We run unmanned high-voltage substations, where technicians walk the yard every day to read meters and look for hot joints.
We want an outdoor wheeled inspection robot for these rounds; we will run the machines and pay for their repairs.

1. We need 100 a year at about 30,000 euros each, cameras included. Tooling may cost 40,000 euros in all.
2. It must pass gates 800 mm wide, turn round on a path 1.3 m wide, stand no higher than 1.2 m in any pose, and weigh at most 80 kg. It travels between sites in a van.
3. It patrols paved paths at 1 m/s, climbs ramps of 12°, stands on them without power, and clears loose objects 40 mm high between its wheels.
4. It works 5 hours on a charge at an average of 200 W, and recharges by itself within 8 hours. Our docks take three flat contacts, 16 x 4 mm, 28 mm apart and 252 mm above the ground, which must reach 80 mm beyond the robot's tail. They give 5 A of charging current and, on the middle contact, 45 V at 4 A.
5. It works in rain and dew to IP55, and in air of up to 40 °C.
6. It carries a zoom camera and a thermal camera, 3 kg with their housings. They look all round, from 25° below the horizon to straight up, from at least 800 mm above the ground, and keep their aim without power.
7. A stop button halts it within 1 s. If it touches a person or post ahead, it stops before anything hard reaches them. In reverse it presses on a leg with 150 N at most.
8. One technician changes the battery without lifting the robot. Fuses can be changed, and a dead robot freed for pushing, with the body in place.
9. The maker should be a builder of special machines with machining, sheet metal, welding, painting and electronics assembly, and with suppliers of castings, mouldings, formed plastics, extrusions, gears and rubber.

# The design

**Ramps, gates and turning**

I start with the heaviest robot that the brief allows. On 12° it pulls back with 80 x 9.81 x sin 12° = 163 N. With two driven wheels of 250 mm, that is 10.2 N m each. For van transport and rough sills I take jolts of 3 g.

Four driven wheels with skid steering are the obvious rival. At a grip of 0.7 each tyre has 137 N to give. In a turn on the spot, with a wheelbase of about 450 mm, some 95 N of that must drive against the sideways scrubbing. That asks about 12 N m from each of four drives, more than the ramp asks from each of two. I choose two driven wheels in front, 466 mm apart, and two swivel casters behind.

Casters fixed to the frame would let a drive wheel go light on uneven paving. So a milled aluminium beam carries both casters and rocks on a 12 mm pin. Rubber buffers stop it at 2° each way, or about 7 mm at each caster.

Each wheel gets a 200 W servo motor and a 30:1 reducer: 0.64 x 30 x 0.9 = 17 N m. An in-line motor, 115 mm long, would leave only 25 mm for its reducer between the robot's middle and the axle block. The motors therefore stand upright on right-angle reducers. Speed is held to 1.1 m/s.

The axle is 20 mm 42CrMo4 in two 6204 bearings. A static wheel load of about 290 N, 43 mm outside the outer bearing, bends it with 12 N m, or 16 MPa; 3 g make that 48 MPa, where the tempered steel yields at about 750. The bearings sit in a milled aluminium block, so that lip, bearing bore and reducer pilot are bored in one set-up.

Braking needs a ceiling as well as a floor. I estimate the centre of mass at 118 mm behind the axle and 340 mm up, and the mass at 69 kg. The casters then lift at 69 x 9.81 x 118 / 340, about 235 N, and on a 12° ramp at 230 N. I set the power-off brakes to 0.37 N m: 0.37 x 30 / 0.9 = 12.3 N m a wheel, or 197 N in all. Within 10% that gives 178 to 217 N, which holds 80 kg on 12° and keeps the casters down. Brakes of 0.4 N m, if 10% too strong, would reach 235 N and briefly lift them on the ramp.

**A camera that stays where it points**

The lenses must stand above 800 mm, yet the mass should stay low. An 8 mm base plate, 20 mm posts and a 6 mm deck plate make the lower frame. Four more posts carry an 8 mm tower plate, 624 mm up, with the scanner and the head. Plates cut by laser and sawn bar need no tools of their own; a cast frame would take part of the tooling money.

Pan and tilt need torque and must hold without power. With 3 kg as much as 100 mm off the axis, tilt asks 2.9 N m. A planetary gearmotor could give that, but it can be driven backwards and would need a brake on each axis. A one-start worm with 60 teeth locks itself at its lead angle of 3.6°. A small servo gives 0.18 x 60 x 0.42 = 4.5 N m. A sprung acetal washer adds 250 N x 0.12 x 25 mm = 0.75 N m of drag against rocking in the backlash, so the motor needs 3.7 N m of its 4.5. The same gear serves both axes.

Looking all round without unwinding calls for a slip ring under the hollow pan shaft. The leads run on through the tilt shaft into two pods, one for each camera, and no camera cable shows outside.

**A tight skin that 100 a year can pay for**

An injection mould for a body 664 mm long would, I expect, use up the tooling budget alone. I form the shell, wheel wells, tower covers, scanner hood and pod covers from ABS sheet. That takes seven forming tools, or about 5,700 euros each if they took the whole budget. The price is draft on every wall and routed edges. Foam tape seals the skins against plates and units, and a membrane vent lets the body breathe. A fan carries heat to the base plate and the skins.

The battery holds 38.4 V x 34 Ah = 1.3 kWh, against the 1.0 kWh of 5 hours at 200 W. Loading it from above would mean clearing the electronics and the tower. Instead it sits in a welded tray that slides in on the floor from behind. Two hand-turned nuts raise it 71 mm onto its seal and a floating plug, so nobody lifts robot or pack into place.

At the tail, an electric pushrod moves three copper blades through a rubber seal. Parked, the blades plug that seal. The middle blade feeds the electronics from the dock, which leaves the full 5 A for the cells: 34 / 5 = 6.8 hours.

**What it sees and what it touches**

A scanner and two ultrasonic sensors watch ahead, and two small lidars look for drops and low objects. Two foam safety edges are the last resort. Within 1 m of an obstacle the robot creeps at 0.1 m/s, from which I estimate a stop in 11 mm, or 14 mm down 12°. The upper edge gives about 16 mm at its ends, where it is thinnest.

Both edges span the body's full 520 mm. An upper edge of 480 mm would end 20 mm short on each side, and a low one of 400 mm would end inside the wheels' tracks, where a foot would meet the tyre. The low edge's bar passes 5.5 mm before the tyres, so it is 8 mm thick: 150 N on one end bend it back by about 2 mm, where a 6 mm bar would give 5 mm.

The tail has no sensor. In reverse I limit each wheel to 8 N m, which pushes with 2 x 8 / 0.125 = 128 N, and the tail to 0.15 m/s, with a sounder on.

On ramps a fixed limit would fail: on 12° the robot's own weight pulls with 69 x 9.81 x sin 12° = 141 N, or 8.8 N m a wheel. So the control board reads the slope from the inertial unit, and the limit follows it. Backing down 12°, each motor holds its wheel back with at least 0.8 N m, which keeps the push at 128 N; a slope read 1° wrong adds 12 N. Backing up, the limit rises to 13.3 N m, or 213 N in all. That moves the robot and stays below the 230 N that lift the casters there. Without a slope reading the robot doesn't reverse.

**Putting it together, and getting back in**

Drives, casters, bumpers and low electronics go on the base plate first, then the deck and the tower top. The shell comes down over the tower, with the blades drawn back by 10 mm. Its switches plug into a block on the deck plate. Covers, head and pods follow, then battery, hatches and wheels.

The nose hatch opens by six thumb screws, with a clear opening of 212 x 122 mm. Fuses, power board and safety controller face it, and levers bring both brake releases there. The tower hatch serves the computer's plugs and the fan.

**Against the brief**

- Price and tooling: not costed; both need quotes before release. Formed skins, laser-cut plates and one gear for both head axes serve them.
- Gate: met, about 690 mm with both casters swung outward; the body is 520 mm wide.
- Turning: met, about 1.17 m over the swinging casters.
- Height: met, about 1,060 mm at the worst tilt.
- Mass: met on paper. The budget is 60 kg and the pieces add up to about 69 kg of the 80 allowed, without the safety scanner; to be weighed.
- Van: not shown. Tower, head and lashing must still be worked out for 3 g, and the tail needs eyes like the nose's.
- Speed: met, 1.1 m/s on the level. I limit descents steeper than 8° to 0.3 m/s.
- Ramp: met by calculation, 10.2 N m of 17. Uphill the drive wheels need a grip of 0.37, or 0.50 when reversing has swung the casters forward; the tyres are specified with 0.7 on wet paving.
- Standing without power: met, 197 N against 163 N, and still 178 N if the brakes are 10% weak.
- Loose objects: met, 55 mm under the low edge.
- Running time and charging: met by calculation, 6.5 hours and 6.8 hours, which leave 1.2 for the charge's final taper.
- Dock reach: met, 96 mm beyond the body. Backing in swings the casters forward; trailing straight back, they would stand 40 mm out behind it.
- IP55: to be tested.
- Heat: to be tested. I expect the inside to run 15 K above the air, so at 55 °C on the hottest day, sun not counted. The sun's share and the battery's limit must be worked out.
- Cameras: met, endless pan, tilt from -30° to +90°, lenses never below 900 mm, worms that lock.
- Stop button: met by calculation, a ramp of 0.75 s; down 8° at full speed it takes 195 N of the drivers' 213 N.
- Touch ahead: missed in part. The edges cover the body's full width, but they protect only at creeping speed; at patrol speed the sensors must see the obstacle. An outdoor safety scanner, wired to the safety controller, must bring the robot down to a creep before it touches a person or post; its place and range are to be worked out, and it raises the price.
- Reverse push: met by calculation as a steady force, 128 N at most on the level and on 12°, or 140 N with the slope read 1° wrong. The push on ramps and the impact are to be tested. The impact looks too hard: a trapped shin of 60 N/mm may take 0.15 x √(60,000 x 69) = 305 N, so the tail needs a foam edge or a lower speed.
- Battery, fuses and pushing: met. The casters must stand straight for a battery change, since the tray passes between their forks with 3.5 mm on each side.
- Maker: met. The made pieces are machined, folded, welded, formed or cut from sheet, and the circuit boards assembled; tyres and worm wheels are bought.

There are three more weak spots, all still open. Brakes 10% too strong hold with 217 N on a 12° ramp, where 230 N lift the casters. That margin is thin and rests on my estimated centre of mass, which the safety scanner will shift, so the lift must be measured with it on. The rocker evens out only small steps, up to about 14 mm under one caster; you must tell us your highest, which may call for more travel. And shell and tower covers come off only after the head, so routine work has to go through the hatches and the battery opening; we have yet to ask if that suits your repairs.

The model that follows still lacks the safety scanner and the gentler tail that I call for above. They protect people, as do the wide edges, the brake setting and the reverse limit, so we can't release the robot to you before both are in and all five are tried.

design.py (build123d, millimetres) builds the pieces and their assembly, and ends with product, the parts list, where each made piece names the folder of its shop programs. Its other words: bodies: what moves as one, the first standing still; joins: how the copies of a body hold; joints: a tree, each at 0 in the pose drawn; stops: copies that meet at the end of a range; couples: gears, screws, belts and cables; rolls: how it runs on the floor; cables: drawn only; order: each copy with the way it comes from, and how far; show: about six seconds of the product at work; along: threaded on before the wire is fixed; bends: pressed aside as the other moves; yearly: how many are made in a year; spec: the ratings, loads, sizes and flows of such a product; drives: what moves each axis; tools: tool points with their payload; unit: two parts of one bought reducer or screw. Part 1 of 5:

FILE: design.py
"""Substation inspection robot: two driven wheels, two casters, a tower with a laser scanner and a pan-tilt camera head.

x points forward, y to the left, z up; the origin lies on the floor under the middle of the drive axle.
"""

import math
from collections import defaultdict
from functools import cache

from build123d import *


# ---------------------------------------------------------------- pose
TILT = 45
TILT_RANGE = (-30, 90)

# ---------------------------------------------------------------- wheels
TYRE_D, TYRE_W, TRACK = 250, 50, 466
AXLE_Z = TYRE_D / 2
RIM_D, RIM_SEAT_D, RIM_W, RIM_LIP = 200, 190, 47, 4
RIM_WEB = (12, 20)  # from the middle of the tyre, outward
SPOKES, SPOKE_W, RIM_WINDOW = 5, 18, (33, 71)
HUB_PCD, HUB_PILOT_D = 52, 36
CASTER_D, CASTER_W, CASTER_RIM_D, CASTER_SEAT_D, CASTER_RIM_W = 160, 40, 124, 116, 36
CASTER_Z, CASTER_HUB_W, CASTER_WINDOW = CASTER_D / 2, 27, (19, 37)
SWIVEL_X, SWIVEL_Y, TRAIL = -392, 205, 60
FORK_T, FORK_GAP, FORK_TOP, FORK_X, STEM_SPIGOT_D = 4, 49, 168, (-18, 24), 14
CROWN_R = 40  # the fork's crown swings inside the skirt, 3 clear of it with the rocker on its buffer

# ---------------------------------------------------------------- shell
WALL, EDGE_R, BLEND_R = 3, 8, 2.5
SKIRT_Z, SHOULDER_Z, SILL_Z, DECK_Z, CONSOLE_Z = 172, 298, 243, 400, 440
TAIL = ((-492, SKIRT_Z), (-462, CONSOLE_Z))  # (x, z)
NOSE = ((160, DECK_Z), (172, SKIRT_Z))
BODY_SIDE = ((214, SKIRT_Z), (202, DECK_Z))  # (y, z)
FENDER_SIDE = ((253, SKIRT_Z), (241, DECK_Z))
FLARE_SIDE = ((260, SKIRT_Z), (254, 286))
FENDER_LINE = ((-400, SHOULDER_Z), (-345, SILL_Z), (-175, SILL_Z), (95, 396))  # the fender's top edge, rear to front
LEDGE_SLOPE = 0.4  # its ledge climbs toward the body
ARCH_R, FLARE_R = 138, 156
MOUND_AT, KNOB_AT, STOP_X = (-416, 158), (-364, 174), -385
ANTENNA_AT, ANTENNA_TOP = (-424, 227), 700
SONAR_Y, SONAR_Z, SONAR_D, CHARGE_SOCKET_Z = 150, 280, 22, 335  # the hand charger's socket stands over the left sonar
DECK_OPENING = (-258, 132, 120)  # rear, front, half width
PORT_Y, PORT_Z, PORT_SIZE = -65, 256, (110, 70)
CONSOLE_PLATE = (128, 210)  # under the stop button
NOSE_HATCH, HATCH, HATCH_Z = (244, 154), (166, 126), (300, 485)  # in the nose, and in the tower's front
HATCH_R, HATCH_LAP, HATCH_RIM = 10, 16, 10
NOSE_HATCH_SCREWS = [(x, y) for x in (-60, 60) for y in (-69, 69)] + [(-114, 0), (114, 0)]
HATCH_SCREWS = [(x, y) for x in (-75, 0, 75) for y in (-55, 55)]
TAPE_W, TAPE_T, TAPE_GAP = 8, 6, 4  # foam tape, and the gaps that squeeze it by about a third
TAPE_RAMP, TAPE_LEDGE = (2.5, 4), (2.5, 2)  # across and high: the lead-in of a tape that an edge slides onto, and the base plate's ledge under its tapes

# ---------------------------------------------------------------- tower
CREASE_Z, TOWER_Z, SLOT_Z, HOOD_Z = 575, 760, (718, 763), 788
# Above the crease, sides and back lean in by 3 degrees, so that the covers leave their tools
TOWER_SIDE = ((160, DECK_Z), (103, CREASE_Z), (93, TOWER_Z))  # (y, z) of the rear cover; the front one laps over it
TOWER_BACK = ((-278, DECK_Z), (-250, CREASE_Z), (-240, TOWER_Z))  # (x, z)
TOWER_FRONT = ((152, DECK_Z), (134, 626), (110, 654), (104, SLOT_Z[0]))
SEAM_X, LAP, COLLAR_X, COVER_GAP = -92, 20, -73, 2
SEAM_SCREWS_Z = (505, 600, 670, 735)
FOOT_SCREWS_X, FOOT_SCREW_Z = (-200, -57, 86), 415
FLUTE_AHEAD, FLUTE_Z, FLUTE_R, FLUTE_DEPTH, FLUTE_LEAN = 38, 420, 14, 5, 5  # a short upright flute stiffens the flank ahead of each foot screw
HOOD_X, HOOD_Y, HOOD_R, SLOT_X = (COLLAR_X + 1, 100), 96, 24, -60
HOOD_SCREWS = [(x, y) for x in (-30, 50) for y in (-40, 40)]

# ---------------------------------------------------------------- head
PAN_X, TILT_Z = -162, 920
NECK_D, NECK_Z, HEAD_Z = 160, 766, 792
HEAD_X, HEAD_Y, HEAD_TOP, HEAD_BEVEL = 73, 68, 60, 25  # half sizes, and height above the tilt axis
POD_Y, POD_DEPTH = 80, 92
POD_U, POD_W = (-126, 96), (-32, 92)  # along the line of sight, and up from it
SHIELD_U, SHIELD_W, SHIELD_Y, SHIELD_NOTCH = (-104, 84), 99, 184, 18
SHIELD_SCREWS_U = (-70, 50)
LENS_W, LENS_OUT, WINDOW_D, GLASS_D = 48, 48, 50, 45
WIPER_W, LAMP_U = -4, 38
POD_PILLARS = ((-56, 60), (-62, 12), (41, 10))
CAMERA_SCREWS_U, CAMERA_SCREWS_OUT, CAMERA_TOP, CAMERA_FRONT = (0, 40), (-14, 14), LENS_W + 26, 82
STOP_R, STOP_OVER = 52, 10  # circle of the tilt stops, and their angle beyond the range

# ---------------------------------------------------------------- frame
THIN, STRIP, CLIP_T, PLATE, THICK = 2, 3, 4, 6, 8
BASE_Z, BASE_Y, BASE_EAR_Y = 180, 245.2, 252.2
BASE_TOP = BASE_Z + THICK
DECK_PLATE_Z = DECK_Z - WALL - PLATE
TOWER_PLATE_Z = 624
POST_D, POST_THREAD = 20, (6, 17)
FRAME_POSTS = [(x, s * 182) for x in (-262, 136) for s in (-1, 1)]
TOWER_POSTS = [(x, s * 75) for x in (-218, 88) for s in (-1, 1)]
PAN_ENDS, PAN_HALF, PAN_Z, BRIM, BRIM_SCREW_Y = (-43, 125), 146, 72, 26, 161  # the belly pan; the battery's tray hangs as low
BATTERY_X, BATTERY_SIZE, BATTERY_Z, BATTERY_PLAY = -156, (190, 284, 160), PAN_Z + THIN + STRIP, 2
LIFT_STUD_Y, LIFT_EAR, TUB_RIM, TUB_RIM_T, WELD_LAND = 163, (36, 10), 14, 4, 4  # an ear's length, and its width outside the stud
GRIP, GRIP_BAR, DRAIN_D, DRAIN_AT = (26, 100), 12, 6, (60, 7)
STRAP_W, STRAP_PAD, STRAP_PAD_Y, STRAP_GAP = 52, (40, 30, 10), 120, 7  # sponge squeezed by 3, which takes up the play in the pack's height
STRAP_SCREWS = [(BATTERY_X + x, s * 166) for x in (-15, 15) for s in (-1, 1)]
BATTERY_PLUG_Y, BATTERY_PLUG_HOLES, BATTERY_PLUG_NOSE = 60, (60, 0), (36, 18, 14)  # the nose's last size is how far it enters the pack
WELL_X, WELL_Y, WELL_DEPTH, WELL_R = 118, 203, 59.5, 142
BASE_OUTLINE = [(164.2, WELL_Y), (141, BASE_Y), (137, BASE_EAR_Y), (WELL_X, BASE_EAR_Y), (WELL_X, WELL_Y), (-WELL_X, WELL_Y), (-WELL_X, BASE_EAR_Y),
                (-136, BASE_EAR_Y), (-142.5, BASE_Y), (-483.3, BASE_Y)]  # its left half, one tape's gap inside the shell
SKIRT_CLIPS, SKIRT_CLIP_Y = (-340, -180), 232
TAIL_CLIPS, TAIL_CLIP_X = (-155, 25, 140), -469  # they hold the tail on its tape, to either side of the charging arm
NOSE_CLIPS, NOSE_CLIP_X, NOSE_CLIP_H, NOSE_SCREW_Z = (-110, 0, 110), 152, 23, 203  # screws through the nose draw it onto these, and onto its tape
TOWER_CLIP_Y = 137
BUMPER_X, BUMPER_Z, BUMPER_SIZE, BUMPER_WEB = 156, 155, (12, 520, 25), 370
BUMPER_SCREWS = [(BUMPER_X, y) for y in (-170, -50, 50, 170)]
HORN_T, HORN_SCREWS_X, HORN_NOSE, TOW_EYE = 10, (62, 106), (160, 108, 138), (98, 135, 24)  # (x, from z, to z); (x, z, diameter)
EDGE_FRONT, EDGE_FLAT, EDGE_R_FRONT = 215, 200, 10  # both safety edges are foam bumpers, flat in the middle and swept back to their ends
EDGE_END, LOW_EDGE_END, LOW_EDGE_Z = 186, 180, (55, 105)  # the low one reaches 17 under all that is rigid, and clears the foot of a 15 degree ramp
LOW_BAR_X, LOW_BAR_L, LOW_BAR_H = 129, 520, LOW_EDGE_Z[1] - PAN_Z  # its rear face, 5.5 before the tyres
LOW_BAR_Z = PAN_Z + LOW_BAR_H / 2
DROP_AT, DROP_DIP, DROP_SIZE, DROP_HOLES = (143, 123), 10, (32, 20, 22), (20, 0)  # the drop sensors look out between the two edges, over the robot's whole width

# ---------------------------------------------------------------- wheel drive
BLOCK_Y, BLOCK_L, BLOCK_W = 140, 60, 84
BLOCK_SCREWS = [(x, z) for x in (-28, 28) for z in (12, 48)]  # across, and from the inner face
BLOCK_DOWELS, DOWEL_D = [(0, 12), (0, 48)], 6
FLANGE_SIDE, FLANGE_PCD, FLANGE_PILOT_D = 60, 70, 50  # 60 mm servo flange
AXLE_D, STUB_D, SLEEVE_D, SLEEVE_L = 20, 14, 28, 25
AXLE_BEARINGS = (4, 43)  # from the block's inner face
HUB_AT, AXLE_END, HUB_KEY_AT, STUB_KEY_AT = 82, 108.5, 95, -20
MOTOR_OFFSET, MOTOR_FACE = 35, 112  # the upright motor: inboard of the block, above the axle
DRIVE_RATIO = 30
LEVER_L, LEVER_W, LEVER_GRIP, LEVER_HOLES = 132, 16, (44, 30), (40, 0)  # from a brake's release to the nose's hatch

# ---------------------------------------------------------------- rocker
ROCKER_Z, ROCKER_W, ROCKER_H, ROCKER_END_D, ROCKER_RANGE = 215, 40, 34, 60, 2
RETAINER_PCD, STEM_D, STEM_SPACER_L, SWIVEL_HOLE, ROCKER_POCKET = 48, 17, 11, 29, 28
PIVOT_D, BUSH_D, PIVOT_X, PIVOT_BLOCK, PIVOT_SCREWS_Y = 12, 16, 30.2, (16, 64, 45), (-22, 22)
BUFFER_Y = 140

# ---------------------------------------------------------------- charging arm
ARM_Z, ARM_STROKE, ARM_SEATS_X, GUIDE_Y, GUIDE_D = 270, 100, (-469, -300), 50, 8
ARM_PARK = 10  # on patrol the blades plug their seal; they draw back by this much to let the shell pass
CARRIAGE_X, CARRIAGE_SIZE = -348, (36, 124, 32)
BLADE_PITCH, BLADE_SIZE, BLADE_SCREWS_X = 28, (158, 16, 4), (-9, 9)
PUSHROD_UP, PUSHROD_GRIP, PUSHROD_HOLES = 6, 14, (44, 20)  # its axis lies above the guide rods
SEAT_SCREWS = [(-63, 18), (63, 18)]  # across, and out from the upright

# ---------------------------------------------------------------- worm gear of pan and tilt
MODULE, TEETH, WORM_PITCH_D, CENTRES, FACE = 1, 60, 16, 38, 12
LEAD_ANGLE = math.degrees(math.asin(MODULE / WORM_PITCH_D))
LEAD = math.pi * MODULE / math.cos(math.radians(LEAD_ANGLE))
WHEEL_BACKLASH, WORM_L, WORM_ROOT_GAP = 0.1, 24, 0.7
GEAR_X, GEAR_Y, GEAR_Z = 42, (-59, 38), (-29, 21)  # the housing, about the wheel's middle
GEAR_PCD, GEAR_POCKET_D, NECK_END, NECK_TUBE_D, PILLAR_L = 80, 66, 75, 54, 26
SHAFT_D, SHAFT_BORE, WHEEL_BORE, SHAFT_SEAL_D = 20, 10, 24, 30
SHAFT_SHOULDERS, WHEEL_KEY_AT, WHEEL_BOSS_END = (-15, 56), -3.5, -13
WHEEL_KEY, HEAD_KEY = (8, 18), (6, 14)  # DIN 6885 A, for the 24 mm seat and for the 20 mm ends
WORM_SHOULDER, WORM_END, WORM_SET_AT, MOUNT_T = 34, 51, 46.5, 12
NEMA_SIDE, NEMA_HOLES, NEMA_PILOT_D, NEMA_THREAD, NEMA_SHAFT = 42, 31, 22, (3, 4.5), (5, 24)  # NEMA 17 face, with four blind threads
MOUNT_D, MOUNT_HOLES, MOUNT_WELL = 56, 35, (6.5, 4)
MOTOR_TURN, WORM_SET_TURN = 45, 22.5  # the motor stands cornerwise, so that a key passes its flats to the mount's own screws; the way to the set screw lies between
ENCODER_SCREWS = [(-28, 0), (28, 0)]
AXIS_BOARD, AXIS_BOARD_HOLES, AXIS_BOARD_SHIFT = (106, 48), (72, 36), 12  # its 12 V converter stands out past the holes
SHAFT_HUB_PCD, SHAFT_HUB_PILOT_D, SHAFT_HUB_L, SHAFT_HUB_SET_AT = 44, 30, 20, 14
PAN_GEAR_Z = TOWER_PLATE_Z + THICK + PILLAR_L - GEAR_Z[0]
TILT_GEAR_Y = -HEAD_Y + PLATE + PILLAR_L - GEAR_Z[0]
PAN_SHAFT = (GEAR_Z[0] - PILLAR_L + 2, HEAD_Z - PAN_GEAR_Z)
TILT_SHAFT = (-POD_Y - SHAFT_HUB_L - TILT_GEAR_Y, POD_Y + SHAFT_HUB_L - TILT_GEAR_Y)
PAN_KEYS = (HEAD_Z - THICK - 10 - PAN_GEAR_Z,)
TILT_KEYS = (TILT_SHAFT[0] + 10, TILT_SHAFT[1] - 10)
CABLE_SLOT_AT, CABLE_SLOT, SLIP_RING_PCD = -48, (13, 7), 35
FLOOR_T, FLOOR_SCREWS_X, COVER_SCREWS_Z = 10, (-50, 50), (-105, 10)
COVER_HOLE_D = 4  # for M3: the head cover's holes lie two bends and two coats away from its seat on the side plates

# ---------------------------------------------------------------- electrics
BOARD_T, STANDOFF_L = 1.6, 8
PANEL_X, PANEL_Y, PANEL_Z, PANEL_NECK_Y = 40, 112, (244, 354), 56  # the service panel faces the nose's hatch; places on it are (y, z)
PANEL_FOOT, PANEL_SCREWS_Y, PANEL_TAB, PANEL_TAB_Y = (29, 18), (-44, 0, 44), (24, 14, 30), 47  # a flange's length, and its screws, from the panel's face; a tab's width
LEAD_WINDOW, LEAD_WINDOW_Z = (64, 28), 222
POWER_BOARD, POWER_BOARD_HOLES, POWER_BOARD_AT = (100, 120), (90, 110), (-40, 300)
FUSE_AT, SAFETY_AT, PANEL_UNIT_HOLES = (44, 300), (88, 292), (76, 0)
CONTROL_BOARD, CONTROL_BOARD_HOLES, CONTROL_BOARD_AT = (100, 84), (90, 74), (92, 0)
POWER_PLUGS = {"battery": (43, 43), "tower": (43, 15.5), "control": (43, -18.5), "drive": (43, -40), "charge": (14, -53), "hand charge": (-8, -53), "safety": (-44, 20), "key": (-44, 42)}
CONTROL_PLUGS = {"supply": (-42, 19), "computer": (-42, -1), "inertial": (-42, -17), "left driver": (-18, 35), "right driver": (-18, -35), "battery": (-2, 35), "fan": (14, 35),
                 "pushrod": (14, -35), "left sonar": (42, 18), "drop": (42, 0), "right sonar": (42, -18)}
AXIS_PLUGS = {"supply": (28.8, 18), "motor supply": (20.9, 18), "CAN": (13, 18), "Ethernet": (4.7, 18), "video": (-14.2, 18), "pods": (-23.5, 18), "wiper": (-33, 8),
              "motor": (15, -18), "encoder": (-15, -18)}
DRIVER_AT, DRIVER_HOLES = [(88, -106), (88, 106)], (96, 0)
CONTACTOR_AT, IMU_AT, SMALL_HOLES = (-85, -172), (-18, 0), (48, 0)
BREATHER_AT, SOUNDER_AT = (-20, -50), (-20, 50)  # in the base plate, where the belly pan keeps the spray off
CONSOLE_SOCKET_AT, CONSOLE_SOCKET_HOLES = (-217, 0), (84, 0)  # across the deck plate, in the shell's opening
RISER_X, LEAD_NOTCH_Y, TOWER_RISER = -246, 100, (72, -53)
JUNCTION_AT = (-92, 42)  # across each pod's plate
TRAY_X, TRAY_SIZE, TRAY_Z = -76, (244, 226), DECK_Z - WALL + 15
ISOLATORS = [(x, s * 98) for x in (-180, 30) for s in (-1, 1)]
COMPUTER_AT, COMPUTER_HOLES = (-130, 0), (100, 100)  # VESA 100
NETWORK_AT, NETWORK_HOLES = [(-4, -54), (-4, 54)], (60, 0)
FAN_AT, FAN_HOLES = (98, 0), (50, 50)
SCANNER_X, SCANNER_Y, SCANNER_PLUG = (-46, 90), 75, (20, 0)
SCANNER_SCREWS = [(x, y) for x in (-25, 50) for y in (-45, 45)]

# ---------------------------------------------------------------- standard parts
PITCH = {3: 0.5, 4: 0.7, 5: 0.8, 6: 1, 8: 1.25, 10: 1.5, 12: 1.75}
CLEAR = {3: 3.4, 4: 4.5, 5: 5.5, 6: 6.6, 8: 9, 10: 10.5}
TAP_DRILL = {3: 2.5, 4: 3.3, 5: 4.2, 6: 5, 8: 6.8}
CAP_HEAD = {3: 5.5, 4: 7, 5: 8.5, 6: 10, 8: 13}
BUTTON_HEAD = {3: 5.7, 4: 7.6, 5: 9.5, 6: 10.5, 10: 17.5}
WASHERS = {4: (4.3, 9, 0.8), 5: (5.3, 10, 1), 12: (13, 24, 2.5)}
KEYS = {5: (5, 3, 2.3), 6: (6, 3.5, 2.8), 8: (7, 4, 3.3)}  # DIN 6885, by width: height, depth in the shaft, depth in the hub
CLINCH_NUTS = {3: (4.2, 6.3, 1.5), 4: (5.4, 7.9, 2)}  # hole, body, height
HEX_KEY = {3: 2, 4: 2.5, 5: 3, 6: 4, 8: 5, 10: 6}
BEARINGS = {"6204": (20, 47, 14), "6004": (20, 42, 12), "6003": (17, 35, 10), "6000": (10, 26, 8), "6900": (10, 22, 6)}
LEAD_IN, SLIP = 0.5, 0.04  # chamfer; play of a hub on its shaft, or of a spigot in its bore
AXLE_SEAT_D, SHAFT_SEAT_D, WORM_SEAT_D = (BEARINGS[number][1] for number in ("6204", "6004", "6900"))  # H7: the inner rings are the tight ones, and these slide in
SWIVEL_SEAT_D = BEARINGS["6003"][1] - 0.02  # N7
END_FLOAT, WORM_SHIM_T = 0.2, 0.3  # room beside a floating outer ring; a worm's shim is picked for 0.02 to 0.05 of end play
CASTER_BORE_D = BEARINGS["6000"][1] - 0.08  # tighter in acetal, which swells with heat
K5, SNUG = 0.01, 0.02  # a ground bearing seat over its size; play of a push fit
DOWEL_TIGHT, DOWEL_FREE = DOWEL_D - 0.02, DOWEL_D + 0.1  # pressed into the axle block; the base plate's holes take up the scatter of the dowels' distance

UP = (Align.CENTER, Align.CENTER, Align.MIN)
DOWN = (Align.CENTER, Align.CENTER, Align.MAX)
CUT = Mode.SUBTRACT
FLIP = Rot(180, 0, 0)
SIDES = {"left": 1, "right": -1}


# ================================================================ features that many pieces share
def grid(size, at=(0, 0)):
    """The corners of a hole pattern; a size of 0 gives one row."""
    return sorted({(at[0] + i * size[0] / 2, at[1] + k * size[1] / 2) for i in (-1, 1) for k in (-1, 1)})


def crosswise(size, at):
    """The same pattern, of a unit that is turned by a right angle."""
    return grid(size[::-1], at)


def ring(pcd, count=4, start=45, at=(0, 0)):
    turns = [math.radians(start + k * 360 / count) for k in range(count)]
    return [(at[0] + pcd / 2 * math.cos(a), at[1] + pcd / 2 * math.sin(a)) for a in turns]


def spots(plane, points):
    """Places on a plane, with z along its normal."""
    return [plane.location * Pos(*point) for point in points]


def between(line, z):
    """Where a row of (across, z) points lies at height z."""
    rows = sorted(line, key=lambda point: point[1])
    (a, za), (b, zb) = next((pair for pair in zip(rows, rows[1:]) if z <= pair[1][1]), rows[-2:])
    return a + (b - a) * (z - za) / (zb - za)


def drill(places, d, depth, lead=0):
    """Holes down each place's z, with a lead-in chamfer if asked."""
    with Locations(*places):
        Cylinder(d / 2, depth, align=DOWN, mode=CUT)
        if lead:
            Cone(d / 2, d / 2 + lead, lead, align=DOWN, mode=CUT)


def tap(places, d, depth):
    """Blind threads; the core hole runs three pitches deeper."""
    drill(places, d, depth)
    drill(places, TAP_DRILL[d], depth + 3 * PITCH[d])


def countersink(places, d, depth):
    """Clearance holes for ISO 10642 heads."""
    drill(places, CLEAR[d], depth, lead=1.12 * d - CLEAR[d] / 2)


def keyseat(places, width, length):
    """Pockets for DIN 6885 A keys, down each place's z and along its x."""
    with BuildSketch() as slot:
        SlotOverall(length, width)
    for place in places:
        extrude(place * slot.sketch, -KEYS[width][1], mode=CUT)


def keyway_depth(bore, width):
    return bore / 2 + KEYS[width][2]


def keyway(bore, width):
    """A broached keyway through a hub, on its +x side."""
    Box(keyway_depth(bore, width), width, 200, align=(Align.MIN, Align.CENTER, Align.CENTER), mode=CUT)


def on_shaft(d, z, turn=0):
    """A place on the surface of a shaft along z: x along the shaft, z outward."""
    return Rot(0, 0, turn) * Plane((d / 2, 0, z), x_dir=(0, 0, 1), z_dir=(1, 0, 0)).location


def half_section(outside, inside=(), lead=LEAD_IN):
    """Half the section of a turned piece, from its steps (diameter, from, to); outer corners get a lead-in where there is room."""
    with BuildSketch() as section:
        for steps, mode in ((outside, Mode.ADD), (inside, CUT)):
            for d, start, end in steps:
                with Locations((0, start)):
                    Rectangle(d / 2, end - start, align=Align.MIN, mode=mode)
        face = section.face()
        around = [Vector(i * 0.01, k * 0.01) for i in (-1, 1) for k in (-1, 1)]
        corners = [v for v in section.vertices() if v.X > 0 and sum(face.is_inside(Vector(v) + step) for step in around) == 1]
        roomy = [v for v in corners if all(e.length > 2.9 * lead for e in section.edges() if e.distance_to(v) < 1e-6)]
        if lead and roomy:
            chamfer(roomy, lead)
    return Plane.XZ * section.sketch


def turned(outside, inside=(), lead=LEAD_IN):
    """Revolves those steps about z, into the piece that is being built."""
    revolve(half_section(outside, inside, lead), Axis.Z)


def plain_turned(outside, inside=(), lead=LEAD_IN):
    with BuildPart() as piece:
        turned(outside, inside, lead)
    return piece.part


def folded(points, t, r=None):
    """The section of a bent sheet: one face runs through the points, and the metal lies to its left."""
    r = r or t
    points = [Vector(p) for p in points]
    ways = [(b - a).normalized() for a, b in zip(points, points[1:])]
    lefts = [Vector(-way.Y, way.X) for way in ways]
    others = [p + (a + b) * (t / (1 + a.dot(b))) for p, a, b in zip(points, lefts[:1] + lefts, lefts + lefts[-1:])]
    with BuildSketch() as section:
        with BuildLine():
            Polyline(*points, *reversed(others), close=True)
        make_face()
        for k, (a, b) in enumerate(zip(ways, ways[1:]), 1):
            inner, outer = (others[k], points[k]) if a.cross(b).Z > 0 else (points[k], others[k])
            fillet(section.vertices().sort_by_distance(inner)[0], r)
            fillet(section.vertices().sort_by_distance(outer)[0], r + t)
    return section.sketch


def fold(plane, points, t, length, r=None):
    """Adds a bent sheet of that section, drawn on the plane and run along its normal."""
    extrude(plane * folded(points, t, r), length, dir=plane.z_dir)


def flange(a, b, t, height):
    """Adds a square flange outside the edge a to b of a sheet that lies on z = 0 to t, left of that edge; a negative height folds it down."""
    a, b = Vector(a), Vector(b)
    way = (b - a).normalized()
    plane = Plane(b, x_dir=(way.Y, -way.X, 0), z_dir=-way)
    fold(plane, [(-1, 0), (2 * t if height > 0 else t, 0), (2 * t if height > 0 else t, height)], t, (b - a).length)


def level(z, way=1):
    return Plane((0, 0, z), z_dir=(0, 0, way))


def end_facet(a, b):
    """A facet across the robot through two (x, z) points; it faces to the left of a to b."""
    return Plane((a[0], 0, a[1]), x_dir=(0, 1, 0), z_dir=(a[1] - b[1], 0, b[0] - a[0]))


def side_facet(a, b, side=1):
    """A facet along the robot through two (y, z) points, the lower one first; it faces outward."""
    return Plane((0, side * a[0], a[1]), x_dir=(1, 0, 0), z_dir=(0, side * (b[1] - a[1]), a[0] - b[0]))


def flanks(a, b):
    return [side_facet(a, b, side) for side in (1, -1)]


def facet(a, b, c):
    """The facet through three points, anticlockwise from outside."""
    return Plane(a, z_dir=(Vector(b) - Vector(a)).cross(Vector(c) - Vector(a)))


def twin_facets(a, b, c):
    """That facet on the left side, and its twin on the right."""
    return [facet(a, b, c), facet(*((x, -y, z) for x, y, z in (c, b, a)))]


def block(*facets):
    """What lies behind all these facets."""
    with BuildPart() as solid:
        Box(3000, 3000, 3000)
        for plane in facets:
            split(bisect_by=plane, keep=Keep.BOTTOM)
    return solid.part


def inset(form, by):
    """The inside of a formed skin."""
    with BuildPart() as room:
        add(form)
        offset(amount=-by)
    return room.part


def on_facet(plane, point, way):
    """The place where a line through the point meets the facet, with z outward."""
    return Plane(plane.intersect(Axis(point, way)), x_dir=plane.x_dir, z_dir=plane.z_dir).location


# ================================================================ frame
def both_sides(points):
    return [(x, side * y) for x, y in points for side in (1, -1)]


BLOCK_HOLES = both_sides([(x, BLOCK_Y + z) for x, z in BLOCK_SCREWS])
DOWEL_HOLES = both_sides([(x, BLOCK_Y + z) for x, z in BLOCK_DOWELS])
PIVOT_HOLES = [(SWIVEL_X + way * PIVOT_X, y) for way in (-1, 1) for y in PIVOT_SCREWS_Y]
SEAT_HOLES = [(x + way * out, PORT_Y + y) for x, way in zip(ARM_SEATS_X, (1, -1)) for y, out in SEAT_SCREWS]
SKIRT_HOLES = both_sides([(x, SKIRT_CLIP_Y) for x in SKIRT_CLIPS]) + [(TAIL_CLIP_X, y) for y in TAIL_CLIPS]
HORN_SCREWS = both_sides([(x, BRIM_SCREW_Y) for x in HORN_SCREWS_X])
CLIP_HOLES = both_sides([(x, TOWER_CLIP_Y) for x in FOOT_SCREWS_X])
DRIVER_SCREWS = [hole for at in DRIVER_AT for hole in grid(DRIVER_HOLES, at)]
SMALL_SCREWS = grid(SMALL_HOLES, CONTACTOR_AT) + crosswise(SMALL_HOLES, IMU_AT)
NOSE_CLIP_HOLES, LIFT_STUDS = [(NOSE_CLIP_X, y) for y in NOSE_CLIPS], both_sides([(BATTERY_X, LIFT_STUD_Y)])
PANEL_FEET, PANEL_TABS = [(PANEL_X - PANEL_FOOT[1], y) for y in PANEL_SCREWS_Y], both_sides([(PANEL_X + PANEL_TAB[1], PANEL_TAB_Y)])
EDGE_CABLE_AT, EDGE_CABLE_HOLE, STEM_HOLE = (137, 50), 10, 34
REDUCERS_AT = both_sides([(0, BLOCK_Y - MOTOR_OFFSET)])
BATTERY_R, REDUCER_R, WELL_CORNER_R = 8, 4, 6


def base_outline():
    with BuildSketch() as outline:
        Polygon(*BASE_OUTLINE, *[(x, -y) for x, y in reversed(BASE_OUTLINE)], align=None)
        corners = list(outline.vertices())
        hollow = [v for v in corners if abs(v.X) == WELL_X and abs(v.Y) == WELL_Y or (v.X, abs(v.Y)) == BASE_OUTLINE[-2]]
        fillet(hollow, WELL_CORNER_R)
        fillet([outline.vertices().sort_by_distance(v)[0] for v in corners if v not in hollow], 2)
    return outline.sketch


def taped_opening(size, r):
    """The way through a plate for a unit of that section, with room for the tape round it."""
    with BuildSketch() as opening:
        RectangleRounded(size[0] + 2 * TAPE_GAP, size[1] + 2 * TAPE_GAP, r + TAPE_GAP)
    return opening.sketch


BATTERY_OPENING, REDUCER_OPENING = taped_opening(BATTERY_SIZE, BATTERY_R), taped_opening((FLANGE_SIDE, FLANGE_SIDE), REDUCER_R)


def make_base_plate():
    """Its edge is rebated: the tapes stand on the ledge, so the shell can't drag them down."""
    with BuildPart() as plate:
        with BuildSketch():
            add(base_outline())
            offset(amount=TAPE_LEDGE[0])
            with Locations(both_sides([(0, WELL_Y + WELL_DEPTH)])):
                RectangleRounded(2 * WELL_X, 2 * WELL_DEPTH, WELL_CORNER_R, mode=CUT)
        extrude(amount=TAPE_LEDGE[1])
        extrude(base_outline(), THICK)
        with BuildSketch():
            with Locations((BATTERY_X, 0)):
                add(BATTERY_OPENING)
            with Locations(REDUCERS_AT):
                add(REDUCER_OPENING)
            with Locations(both_sides([(SWIVEL_X, SWIVEL_Y)])):
                Circle(STEM_HOLE / 2)
            with Locations(BREATHER_AT, SOUNDER_AT):
                Circle(STOP_HOLE / 2)
        extrude(amount=THICK, mode=CUT)
        top = Plane.XY.offset(THICK)
        drill(spots(top, BLOCK_HOLES), CLEAR[8], THICK)
        drill(spots(top, DOWEL_HOLES), DOWEL_FREE, THICK)
        drill(spots(top, FRAME_POSTS + PIVOT_HOLES + HORN_SCREWS), CLEAR[6], THICK)
        drill(spots(top, BUMPER_SCREWS), CLEAR[5], THICK)
        drill(spots(top, SKIRT_HOLES), CLEAR[4], THICK)
        drill(spots(top, LIFT_STUDS), 8, THICK)
        drill(spots(top, PANEL_FEET + STRAP_SCREWS + SEAT_HOLES), 5, THICK)
        drill(spots(top, DRIVER_SCREWS + SMALL_SCREWS + NOSE_CLIP_HOLES), 4, THICK)
        drill(spots(top, grid(CONTROL_BOARD_HOLES, CONTROL_BOARD_AT)), 3, THICK)
        drill(spots(top, both_sides([EDGE_CABLE_AT])), EDGE_CABLE_HOLE, THICK)
    return plate.part


PAN_DEPTH, PAN_RELIEF = BASE_Z - PAN_Z, 2 * THIN + 2


def make_belly_pan():
    """Guards the reducers; its brims are clamped between the bumper's horns and the base plate."""
    rear, front = PAN_ENDS
    brim = [(PAN_HALF + BRIM, PAN_DEPTH - THIN), (PAN_HALF, PAN_DEPTH - THIN), (PAN_HALF, 0)]
    with BuildPart() as pan:
        fold(Plane.YZ.offset(rear), [(-y, z) for y, z in brim] + brim[::-1], THIN, front - PAN_RELIEF - rear)
        fold(Plane.XZ.offset(PAN_RELIEF - PAN_HALF), [(rear, 0), (front, 0), (front, PAN_DEPTH - 1)], THIN, 2 * (PAN_HALF - PAN_RELIEF))
        with Locations((0, 0, AXLE_Z - PAN_Z - BLOCK_W / 2 - 1)):  # the axle blocks pass here
            Box(BLOCK_W + 4, 400, PAN_DEPTH, align=UP, mode=CUT)
        drill(spots(Plane.XY.offset(PAN_DEPTH), HORN_SCREWS), CLEAR[6] + 0.4, THIN)
    return pan.part


# The battery's tray is a tub, TIG welded tight from outside: a folded floor with front and rear wall, two ends and a flange.
TUB_ROOM, TUB_H = [size + 2 * BATTERY_PLAY for size in BATTERY_SIZE[:2]], PAN_DEPTH - TAPE_GAP - TUB_RIM_T


def make_battery_tray():
    half, width = TUB_ROOM[0] / 2 + THIN, TUB_ROOM[1] + 2 * (THIN + WELD_LAND)
    with BuildPart() as tray:
        fold(Plane.XZ.offset(-width / 2), [(-half, TUB_H), (-half, 0), (half, 0), (half, TUB_H)], THIN, width)
        with Locations(both_sides([(0, LIFT_STUD_Y)])):  # the lift nuts pass the floor's edge
            Cylinder(LIFT_NUT_D / 2 + 0.5, THIN, align=UP, mode=CUT)
    return tray.part


def make_tray_end():
    """y runs up from the tray's floor. The tray is the body's sump, and drains here."""
    with BuildPart() as end:
        with BuildSketch() as outline:
            Rectangle(TUB_ROOM[0], TUB_H - THIN, align=(Align.CENTER, Align.MIN))
            fillet(outline.vertices().group_by(Axis.Y)[0], THIN)
            with Locations(DRAIN_AT):
                Circle(DRAIN_D / 2, mode=CUT)
        extrude(amount=THIN)
    return end.part


def make_tray_flange():
    """Carries the tape that seals on the base plate's underside. Its sides run between the lift studs until its forked ears take them; its grip is open above and below."""
    rear = -TUB_ROOM[0] / 2 - TUB_RIM
    with BuildPart() as rim:
        with BuildSketch():
            RectangleRounded(-2 * rear, 2 * LIFT_STUD_Y - CLEAR[8], 12)
            with Locations((-4, 0)):
                RectangleRounded(LIFT_EAR[0], 2 * (LIFT_STUD_Y + LIFT_EAR[1]), 3)
            with Locations((rear, 0)):
                RectangleRounded(2 * (GRIP[0] + GRIP_BAR), GRIP[1] + 2 * GRIP_BAR, 20)
            RectangleRounded(*TUB_ROOM, 2, mode=CUT)
            with Locations(both_sides([(LIFT_EAR[0] / 2, LIFT_STUD_Y)])):
                SlotCenterToCenter(LIFT_EAR[0], CLEAR[8], mode=CUT)
            with Locations((rear - GRIP[0] / 2, 0)):
                SlotOverall(*GRIP[::-1], rotation=90, mode=CUT)
        extrude(amount=TUB_RIM_T)
    return rim.part


def make_battery_pad():
    with BuildPart() as pad:
        with BuildSketch():
            RectangleRounded(BATTERY_SIZE[0] - 10, BATTERY_SIZE[1] - 10, 10)
        extrude(amount=STRIP)
    return pad.part


def make_strap_pad():
    with BuildPart() as pad:
        with BuildSketch():
            RectangleRounded(*STRAP_PAD[:2], 4)
        extrude(amount=STRAP_PAD[2])
    return pad.part


STRAP_Z = BATTERY_Z + BATTERY_SIZE[2] + STRAP_GAP


def make_battery_strap():
    """Holds the pack down, and carries the plug onto which the pack rises."""
    height, half = STRAP_Z - BASE_TOP, BATTERY_SIZE[1] / 2 + 6
    with BuildPart() as strap:
        leg = [(half + 30, 0), (half, 0), (half, height)]
        fold(Plane.YZ.offset(-STRAP_W / 2), [(-y, z) for y, z in leg] + leg[::-1], STRIP, STRAP_W)
        drill(spots(Plane.XY.offset(STRIP), [(x - BATTERY_X, y) for x, y in STRAP_SCREWS]), CLEAR[5] + 0.5, STRIP)
        top = Plane.XY.offset(height + STRIP)
        with BuildSketch(top):
            with Locations((0, BATTERY_PLUG_Y)):
                RectangleRounded(BATTERY_PLUG_NOSE[1] + 6, BATTERY_PLUG_NOSE[0] + 6, 4)
        extrude(amount=-STRIP, mode=CUT)
        drill(spots(top, crosswise(BATTERY_PLUG_HOLES, (0, BATTERY_PLUG_Y))), CLINCH_NUTS[4][0], STRIP)
    return strap.part


def on_panel(at):
    """A place on the service panel's face: x up, z toward the hatch."""
    return Plane((PANEL_X, *at), x_dir=(0, 0, 1), z_dir=(1, 0, 0)).location


PANEL_PLACE, FUSE_WINDOW = Pos(PANEL_X, 0, BASE_TOP), (30, 56)
PANEL_NUTS = {3: spots(Plane(on_panel(POWER_BOARD_AT)), grid(POWER_BOARD_HOLES)),
              4: [on_panel(at) * Pos(*hole) for at in (FUSE_AT, SAFETY_AT) for hole in grid(PANEL_UNIT_HOLES)] + spots(Plane.XY.offset(DECK_PLATE_Z), PANEL_TABS)}


def make_service_panel():
    """Stands on the base plate, and is screwed under the deck plate by two tabs; the origin lies under its face."""
    height, (low, high) = DECK_PLATE_Z - BASE_TOP, PANEL_Z
    with BuildPart() as panel:
        fold(Plane.XZ.offset(-PANEL_Y), [(-PANEL_FOOT[0], 0), (0, 0), (0, height - STRIP), (PANEL_TAB[0], height - STRIP)], STRIP, 2 * PANEL_Y)
        with BuildSketch(Plane.YZ.shift_origin((0, 0, -BASE_TOP))):
            with Locations((0, (low + high) / 2)):
                RectangleRounded(2 * PANEL_Y, high - low, 4)
            Rectangle(2 * PANEL_NECK_Y, 2 * low)
            with Locations([(y, DECK_PLATE_Z) for _, y in PANEL_TABS]):
                Rectangle(PANEL_TAB[2], 2 * (DECK_PLATE_Z - high))
            with Locations((0, LEAD_WINDOW_Z)):
                RectangleRounded(*LEAD_WINDOW, 8, mode=CUT)
            with Locations(POWER_BOARD_AT):  # air reaches the board's back
                RectangleRounded(POWER_BOARD_HOLES[1] - 24, POWER_BOARD_HOLES[0] - 24, 10, mode=CUT)
            with Locations(FUSE_AT):
                RectangleRounded(*FUSE_WINDOW, 3, mode=CUT)
        extrude(amount=PANEL_X, both=True, mode=Mode.INTERSECT)
        for size, places in PANEL_NUTS.items():
            drill([PANEL_PLACE.inverse() * place for place in places], CLINCH_NUTS[size][0], STRIP)
        drill(spots(Plane.XY.offset(STRIP), [(x - PANEL_X, y) for x, y in PANEL_FEET]), CLEAR[5] + 0.5, STRIP)
    return panel.part


def make_release_lever():
    """Lengthens a brake's hand release; its grip hangs just behind the nose's hatch. The origin lies on the motor's axis."""
    width, drop = LEVER_GRIP
    with BuildPart() as lever:
        fold(Plane.XZ.offset(-width / 2), [(-LEVER_HOLES[0] / 2 - 8, 0), (LEVER_L, 0), (LEVER_L, -drop)], STRIP, width)
        with BuildSketch():
            with Locations(both_sides([(LEVER_L - 16, LEVER_W / 2 + width / 2)])):
                RectangleRounded(2 * LEVER_L, width, 6, align=(Align.MAX, Align.CENTER))
        extrude(amount=STRIP, mode=CUT)
        fillet(lever.edges().filter_by(Axis.X).group_by(Axis.Z)[0], 6)
        drill(spots(Plane.XY.offset(STRIP), grid(LEVER_HOLES)), CLEAR[4], STRIP)
    return lever.part


FRAME_POST_L, TOWER_POST_L = DECK_PLATE_Z - BASE_TOP, TOWER_PLATE_Z - DECK_PLATE_Z - PLATE


def tapped_rod(d, length, thread, depth):
    with BuildPart() as rod:
        turned([(d, 0, length)])
        tap([level(length).location, level(0, -1).location], thread, depth)
    return rod.part


def make_frame_post():
    return tapped_rod(POST_D, FRAME_POST_L, *POST_THREAD)


def make_tower_post():
    return tapped_rod(POST_D, TOWER_POST_L, *POST_THREAD)


def make_deck_plate():
    with BuildPart() as plate:
        with BuildSketch():
            with Locations((-64, 0)):
                RectangleRounded(432, 388, 12)
            with Locations((-77, 0)):  # cables rise through here, and a key reaches the screws under the tray
                RectangleRounded(226, 150, 15, mode=CUT)
                RectangleRounded(176, 216, 15, mode=CUT)
            with Locations((152, 0)):  # the hatch's frame, the sonars and the charge socket pass here as the shell comes down
                RectangleRounded(24, 2 * SONAR_Y + 36, 6, mode=CUT)
            with Locations(both_sides([(-130, 151), (14, 151)])):
                RectangleRounded(106, 56, 12, mode=CUT)
            with Locations((RISER_X, 0)):
                RectangleRounded(22, 90, 10, mode=CUT)
            with Locations(both_sides([(RISER_X + 12, LEAD_NOTCH_Y)])):  # the leads of the shell's switches and antennas sink into these as it comes down
                RectangleRounded(70, 26, 10, align=(Align.MAX, Align.CENTER), mode=CUT)
            with Locations((56, 0)):
                RectangleRounded(18, 60, 8, mode=CUT)
            with Locations(TOWER_RISER):
                SlotOverall(34, 12, rotation=90, mode=CUT)
            with Locations(FAN_AT):
                Circle(28, mode=CUT)
        extrude(amount=PLATE)
        top = Plane.XY.offset(PLATE)
        countersink(spots(top, FRAME_POSTS), 6, PLATE)
        drill(spots(top, TOWER_POSTS), CLEAR[6], PLATE)
        drill(spots(top, PANEL_TABS), CLEAR[5], PLATE)
        drill(spots(top, CLIP_HOLES), 5, PLATE)
        drill(spots(top, ISOLATORS + grid(FAN_HOLES, FAN_AT) + crosswise(CONSOLE_SOCKET_HOLES, CONSOLE_SOCKET_AT)), 4, PLATE)
    return plate.part


PAN_CABLE_AT = (PAN_X, 68)


def make_tower_plate():
    with BuildPart() as plate:
        with BuildSketch():
            with Locations((-66, 0)):
                RectangleRounded(336, 170, 12)
            with Locations((-82, 0)):
                RectangleRounded(50, 110, 12, mode=CUT)
            with Locations(SCANNER_PLUG):
                RectangleRounded(116, 66, 12, mode=CUT)
            with Locations((PAN_X, 0)):
                Circle(7, mode=CUT)
            with Locations(PAN_CABLE_AT):
                SlotOverall(52, 14, mode=CUT)
        extrude(amount=THICK)
        top = Plane.XY.offset(THICK)
        drill(spots(top, TOWER_POSTS + SCANNER_SCREWS), CLEAR[6], THICK)
        drill(spots(top, ring(GEAR_PCD, at=(PAN_X, 0))), CLEAR[5], THICK)
        drill(spots(top, ring(SLIP_RING_PCD, 3, 90, (PAN_X, 0))), 4, THICK)
    return plate.part


TRAY_SCREWS = grid(COMPUTER_HOLES, COMPUTER_AT) + [hole for at in NETWORK_AT for hole in grid(NETWORK_HOLES, at)]


def make_electronics_tray():
    length, half = TRAY_SIZE[0], TRAY_SIZE[1] / 2
    with BuildPart() as tray:
        fold(Plane.YZ.offset(-length / 2), [(-half, 14), (-half, 0), (half, 0), (half, 14)], THIN, length)
        top = Plane((-TRAY_X, 0, THIN))
        drill(spots(top, ISOLATORS + TRAY_SCREWS), CLEAR[4], THIN)
    return tray.part


def make_bumper_bar():
    """Hangs from the base plate by its web; y runs up from the underside of that plate, z forward from the middle of the bar."""
    t, length, height = BUMPER_SIZE
    with BuildPart() as bar:
        with BuildSketch() as outline:
            with Locations((0, BUMPER_Z - BASE_Z)):
                Rectangle(length, height)
            Rectangle(BUMPER_WEB, BASE_Z - BUMPER_Z, align=(Align.CENTER, Align.MAX))
            fillet(outline.vertices(), 3)
        extrude(amount=t / 2, both=True)
        tap([Plane((y, 0, 0), z_dir=(0, 1, 0)).location for _, y in BUMPER_SCREWS], 5, 11)
        drill([Pos(y, BUMPER_Z - BASE_Z, t / 2) for y in (0, EDGE_LINK_Y)], EDGE_CABLE_HOLE, t)
    return bar.part


HORN_TOP, EDGE_LINK_Y = BASE_Z - THIN, -90
DROP_PLACE = Pos(*DROP_AT) * Rot(0, 0, -DROP_DIP)


def make_bumper_horn():
    """Carries the low bar and a drop sensor, and has an eye for towing or lifting; x forward, y up from the floor. All of it lies behind both edges, and above the low one's underside."""
    heel, brow, (nose, chin, top) = HORN_SCREWS_X[0] - 12, HORN_SCREWS_X[1] + 12, HORN_NOSE
    with BuildPart() as horn:
        with BuildSketch() as outline:
            Polygon((heel, HORN_TOP), (heel, HORN_TOP - 28), (LOW_BAR_X - 24, PAN_Z), (LOW_BAR_X, PAN_Z), (LOW_BAR_X, chin), (nose, chin), (nose, top), (brow + 8, top), (brow, HORN_TOP), align=None)
            fillet(outline.vertices().group_by(Axis.X)[-1], 5)
            with Locations(TOW_EYE[:2]):
                Circle(TOW_EYE[2] / 2, mode=CUT)
        extrude(amount=HORN_T / 2, both=True)
        tap([Plane((x, HORN_TOP, 0), z_dir=(0, 1, 0)).location for x in HORN_SCREWS_X], 6, 17)
        tap([Plane((LOW_BAR_X, LOW_BAR_Z, 0), z_dir=(1, 0, 0)).location], 5, 16)
        drill([DROP_PLACE * Pos(*hole, HORN_T / 2) for hole in grid(DROP_HOLES)], 3, HORN_T)
    return horn.part


def make_low_bar():
    """x runs across the robot, z forward from the horns."""
    with BuildPart() as bar:
        with BuildSketch():
            Rectangle(LOW_BAR_L, LOW_BAR_H)
        extrude(amount=THICK)
        countersink([Pos(side * BRIM_SCREW_Y, 0, THICK) for side in (1, -1)], 5, THICK)
    return bar.part


# ================================================================ wheel drive: z runs outward along the axle
BLOCK_TOP = Plane((0, BASE_Z - AXLE_Z, 0), x_dir=(1, 0, 0), z_dir=(0, 1, 0))
BLOCK_FOOT_R, BLOCK_LIP_D = 20, 41  # the outer bearing stops on this lip, and the reducer's pilot shuts the inner one in
AXLE_SEATS_END = AXLE_BEARINGS[1] + BEARINGS["6204"][2]

def make_axle_block():
    with BuildPart() as housing:
        with BuildSketch() as outline:
            with Locations((0, -BLOCK_W / 2)):
                Rectangle(BLOCK_W, BLOCK_W / 2 + BASE_Z - AXLE_Z, align=(Align.CENTER, Align.MIN))
            fillet(outline.vertices().group_by(Axis.Y)[0], BLOCK_FOOT_R)
        extrude(amount=BLOCK_L)
        inner, outer = level(0, -1).location, level(BLOCK_L).location
        drill([outer], BLOCK_LIP_D, BLOCK_L, LEAD_IN)
        drill([inner], AXLE_SEAT_D, AXLE_SEATS_END)
        drill([inner * Pos(0, 0, -AXLE_BEARINGS[0])], AXLE_SEAT_D, 1, LEAD_IN)
        drill([inner], FLANGE_PILOT_D, AXLE_BEARINGS[0], LEAD_IN)
        drill(spots(Plane.XY.offset(BLOCK_L), ring(FLANGE_PCD)), CLEAR[5], BLOCK_L)
        tap(spots(BLOCK_TOP, [(x, -z) for x, z in BLOCK_SCREWS]), 8, 19)
        drill(spots(BLOCK_TOP, [(x, -z) for x, z in BLOCK_DOWELS]), DOWEL_TIGHT, 10)
    return housing.part


CAP_T = 10
SEAL_CAP = [(BLOCK_LIP_D - SLIP, -2.5, 0), (82, 0, CAP_T)], [(36, -2.5, 3), (40, 3, CAP_T)]


def make_seal_cap():
    with BuildPart() as cap:
        turned(*SEAL_CAP)
        drill(spots(Plane.XY.offset(CAP_T), ring(FLANGE_PCD)), CLEAR[5], CAP_T)
    return cap.part


AXLE_KEYS = (STUB_D, STUB_KEY_AT, 5, 25), (AXLE_D, HUB_KEY_AT, 6, 20)  # shaft, place, width, length
AXLE_THREAD = 8, 19


def axle_steps(stock=0):
    return ([(STUB_D - SLIP, -40, 0), (25, 0, AXLE_BEARINGS[0]), (AXLE_D + K5 + stock, AXLE_BEARINGS[0], AXLE_SEATS_END), (AXLE_D - SLIP, AXLE_SEATS_END, AXLE_END)],)


def make_axle():
    with BuildPart() as axle:
        turned(*axle_steps())
        tap([level(AXLE_END).location], *AXLE_THREAD)
        for d, z, width, length in AXLE_KEYS:
            keyseat([on_shaft(d, z)], width, length)
    return axle.part


AXLE_SLEEVE = [(SLEEVE_D, 0, SLEEVE_L)], [(AXLE_D + 0.1, 0, SLEEVE_L)]


def make_axle_sleeve():
    return plain_turned(*AXLE_SLEEVE)


HUB_START = BLOCK_Y + HUB_AT - TRACK / 2  # hub and rim have their origin in the middle of the tyre
HUB_END = RIM_WEB[0] + 4
WHEEL_HUB = [(40, HUB_START, RIM_WEB[0] - 8), (66, RIM_WEB[0] - 8, RIM_WEB[0]), (HUB_PILOT_D - SLIP, RIM_WEB[0], HUB_END)], [(AXLE_D, HUB_START, HUB_END)]
HUB_SCREWS = ring(HUB_PCD, SPOKES, 0)


def make_wheel_hub():
    with BuildPart() as hub:
        turned(*WHEEL_HUB)
        keyway(AXLE_D, 6)
        drill(spots(Plane.XY.offset(RIM_WEB[0]), HUB_SCREWS), 6, 8)
    return hub.part


END_WASHER = ([(34, 0, 7)],)


def make_end_washer():
    with BuildPart() as washer:
        turned(*END_WASHER)
        countersink([level(7).location], 8, 7)
    return washer.part


def rim_steps(d, seat_d, width):
    half = width / 2
    return [(d, -half, RIM_LIP - half), (seat_d, RIM_LIP - half, half - RIM_LIP), (d, half - RIM_LIP, half)]


def spoke_windows(radii, spoke_w, corner_r):
    """The windows between straight spokes."""
    with BuildSketch() as windows:
        Circle(radii[1])
        Circle(radii[0], mode=CUT)
        with PolarLocations(0, SPOKES):
            Rectangle(radii[1] + 1, spoke_w, align=(Align.MIN, Align.CENTER), mode=CUT)
        fillet(windows.vertices(), corner_r)
    return windows.sketch


DRIVE_RIM = rim_steps(RIM_D, RIM_SEAT_D, RIM_W), [(183, -RIM_W / 2, RIM_WEB[0]), (HUB_PILOT_D, *RIM_WEB), (176, RIM_WEB[1], RIM_W / 2)]


def make_drive_rim():
    with BuildPart() as rim:
        turned(*DRIVE_RIM)
        extrude(spoke_windows(RIM_WINDOW, SPOKE_W, 6), RIM_W, both=True, mode=CUT)
        drill(spots(Plane.XY.offset(RIM_WEB[1]), HUB_SCREWS), CLEAR[6], RIM_WEB[1] - RIM_WEB[0])
    return rim.part


# ================================================================ rocker and casters
SWIVELS = [(0, SWIVEL_Y), (0, -SWIVEL_Y)]
SWIVEL_FLOOR = ROCKER_H / 2 - 2 * BEARINGS["6003"][2] - STEM_SPACER_L  # the lower bearing, from the pivot's height


def make_rocker():
    with BuildPart() as rocker:
        with BuildSketch() as outline:
            Rectangle(ROCKER_W, 2 * SWIVEL_Y)
            with Locations(SWIVELS):
                Circle(ROCKER_END_D / 2)
            fillet([v for v in outline.vertices() if abs(abs(v.X) - ROCKER_W / 2) < 0.01], 12)
        extrude(amount=ROCKER_H / 2, both=True)
        top = Plane.XY.offset(ROCKER_H / 2)
        with BuildSketch(top):
            with Locations(both_sides([(0, 97)])):
                RectangleRounded(ROCKER_W - 12, 140, 9)
        extrude(amount=-ROCKER_POCKET, mode=CUT)
        drill(spots(top, SWIVELS), SWIVEL_SEAT_D, ROCKER_H / 2 - SWIVEL_FLOOR, LEAD_IN)
        drill(spots(top, SWIVELS), SWIVEL_HOLE, ROCKER_H)
        tap(spots(top, [hole for at in SWIVELS for hole in ring(RETAINER_PCD, at=at)]), 4, 11)
        drill([Plane.YZ.offset(ROCKER_W / 2).location], BUSH_D, ROCKER_W)
    return rocker.part


def make_bearing_retainer():
    with BuildPart() as retainer:
        with BuildSketch():
            Circle(ROCKER_END_D / 2)
            Circle(SWIVEL_HOLE / 2, mode=CUT)
        extrude(amount=STRIP)
        drill(spots(Plane.XY.offset(STRIP), ring(RETAINER_PCD)), CLEAR[4], STRIP)
    return retainer.part


def make_pivot_block():
    length, _, height = PIVOT_BLOCK
    with BuildPart() as bearer:
        Box(*PIVOT_BLOCK, align=UP)
        drill(spots(Plane.YZ.offset(length / 2), [(0, ROCKER_Z - BASE_TOP)]), PIVOT_D, length)
        tap(spots(Plane(origin=(0, 0, 0), x_dir=(1, 0, 0), z_dir=(0, 0, -1)), [(0, y) for y in PIVOT_SCREWS_Y]), 6, 15)
        drill([level(height).location], 5, height - ROCKER_Z + BASE_TOP)
    return bearer.part


PIVOT_PIN = ([(PIVOT_D - SLIP, -38, 38)],)


def make_pivot_pin():
    return plain_turned(*PIVOT_PIN)


STEM_SHOULDER = ROCKER_Z + SWIVEL_FLOOR - FORK_TOP  # the stem has its origin on the fork's crown
STEM_NUT_AT = ROCKER_Z + ROCKER_H / 2 + STEM_SPACER_L - FORK_TOP
CASTER_STEM = ([(STEM_SPIGOT_D, -PLATE, 0), (22, 0, STEM_SHOULDER), (STEM_D - SNUG, STEM_SHOULDER, STEM_NUT_AT - 1), (9.4, STEM_NUT_AT - 1, STEM_NUT_AT + 2.5), (12, STEM_NUT_AT + 2.5, STEM_NUT_AT + 18)],)


def make_caster_stem():
    return plain_turned(*CASTER_STEM)


STEM_SPACER = [(22, 0, STEM_SPACER_L)], [(STEM_D + 0.1, 0, STEM_SPACER_L)]


def make_stem_spacer():
    return plain_turned(*STEM_SPACER)


def make_fork_crown():
    """The origin lies on the swivel axis, on the top face."""
    with BuildPart() as crown:
        with BuildSketch():
            with Locations((sum(FORK_X) / 2, 0)):
                RectangleRounded(FORK_X[1] - FORK_X[0] + 8, FORK_GAP + 2 * FORK_T + 13, 4)
            Circle(CROWN_R, mode=Mode.INTERSECT)
            Circle(STEM_SPIGOT_D / 2 + 0.1, mode=CUT)
        extrude(amount=-PLATE)
    return crown.part


def make_fork_leg():
    """x forward from the swivel axis, y up from the crown's top face."""
    axle, eye_r, (rear, front) = Vector(-TRAIL, CASTER_Z - FORK_TOP), 14, FORK_X
    rake = Vector(1, 0).rotate(Axis.Z, 27)  # the trailing arm climbs toward the swivel
    across = Vector(-rake.Y, rake.X) * eye_r
    with BuildPart() as leg:
        with BuildSketch() as outline:
            with BuildLine():
                Polyline(axle + across, axle + across + rake * 64, (rear, -26), (rear, -PLATE), (front, -PLATE), (front, -54), axle - across + rake * 82, axle - across)
                ThreePointArc(axle - across, axle - rake * eye_r, axle + across)
            make_face()
            fillet([v for v in outline.vertices() if v.X > -30 and v.Y < -PLATE - 1], 12)
            with Locations(axle):
                Circle(CLEAR[10] / 2, mode=CUT)
        extrude(amount=FORK_T)
    return leg.part


CASTER_HUB = CASTER_HUB_W / 2
CASTER_BEARING_AT = CASTER_HUB - BEARINGS["6000"][2]
CASTER_RIM = rim_steps(CASTER_RIM_D, CASTER_SEAT_D, CASTER_RIM_W), [
    (100, -CASTER_RIM_W / 2, -CASTER_HUB), (CASTER_BORE_D, -CASTER_HUB, -CASTER_BEARING_AT), (21, -CASTER_BEARING_AT, CASTER_BEARING_AT),
    (CASTER_BORE_D, CASTER_BEARING_AT, CASTER_HUB), (100, CASTER_HUB, CASTER_RIM_W / 2)]


def make_caster_rim():
    with BuildPart() as rim:
        turned(*CASTER_RIM)
        extrude(spoke_windows(CASTER_WINDOW, 16, 3.2), CASTER_RIM_W, both=True, mode=CUT)
    return rim.part


CASTER_SPACER_L = 2 * CASTER_BEARING_AT
CASTER_SPACER = [(15, 0, CASTER_SPACER_L)], [(10.2, 0, CASTER_SPACER_L)]


def make_caster_spacer():
    return plain_turned(*CASTER_SPACER)


# ================================================================ charging arm
BLADE_Z = ARM_Z - CARRIAGE_SIZE[2] / 2 - BLADE_SIZE[2]
BLADES_Y = (-BLADE_PITCH, 0, BLADE_PITCH)


def make_arm_seat():
    """Its foot points along +x from the upright's inner face."""
    height = ARM_Z - BASE_TOP
    with BuildPart() as seat:
        fold(Plane.XZ.offset(-71), [(-STRIP, height + 25), (-STRIP, 0), (27, 0)], STRIP, 142)
        with BuildSketch(Plane.YZ):
            with Locations((0, BLADE_Z + BLADE_SIZE[2] / 2 - BASE_TOP)):
                SlotOverall(84, 9)
            with Locations((0, height + PUSHROD_UP)):
                Circle(8)
        extrude(amount=-STRIP, mode=CUT)
        drill(spots(Plane.YZ, [(y, height + z) for y, z in grid(PUSHROD_HOLES, (0, PUSHROD_UP)) + [(-GUIDE_Y, 0), (GUIDE_Y, 0)]]), CLEAR[4], STRIP)
        drill(spots(Plane.XY.offset(STRIP), [(out, y) for y, out in SEAT_SCREWS]), CLEAR[5], STRIP)
    return seat.part


GUIDE_BORES, ROD_SCREW_WELL, LIMITER_D = (GUIDE_D + 0.1, GUIDE_D + 0.9), 14, 9  # the wider bore lets the acetal swell and shrink
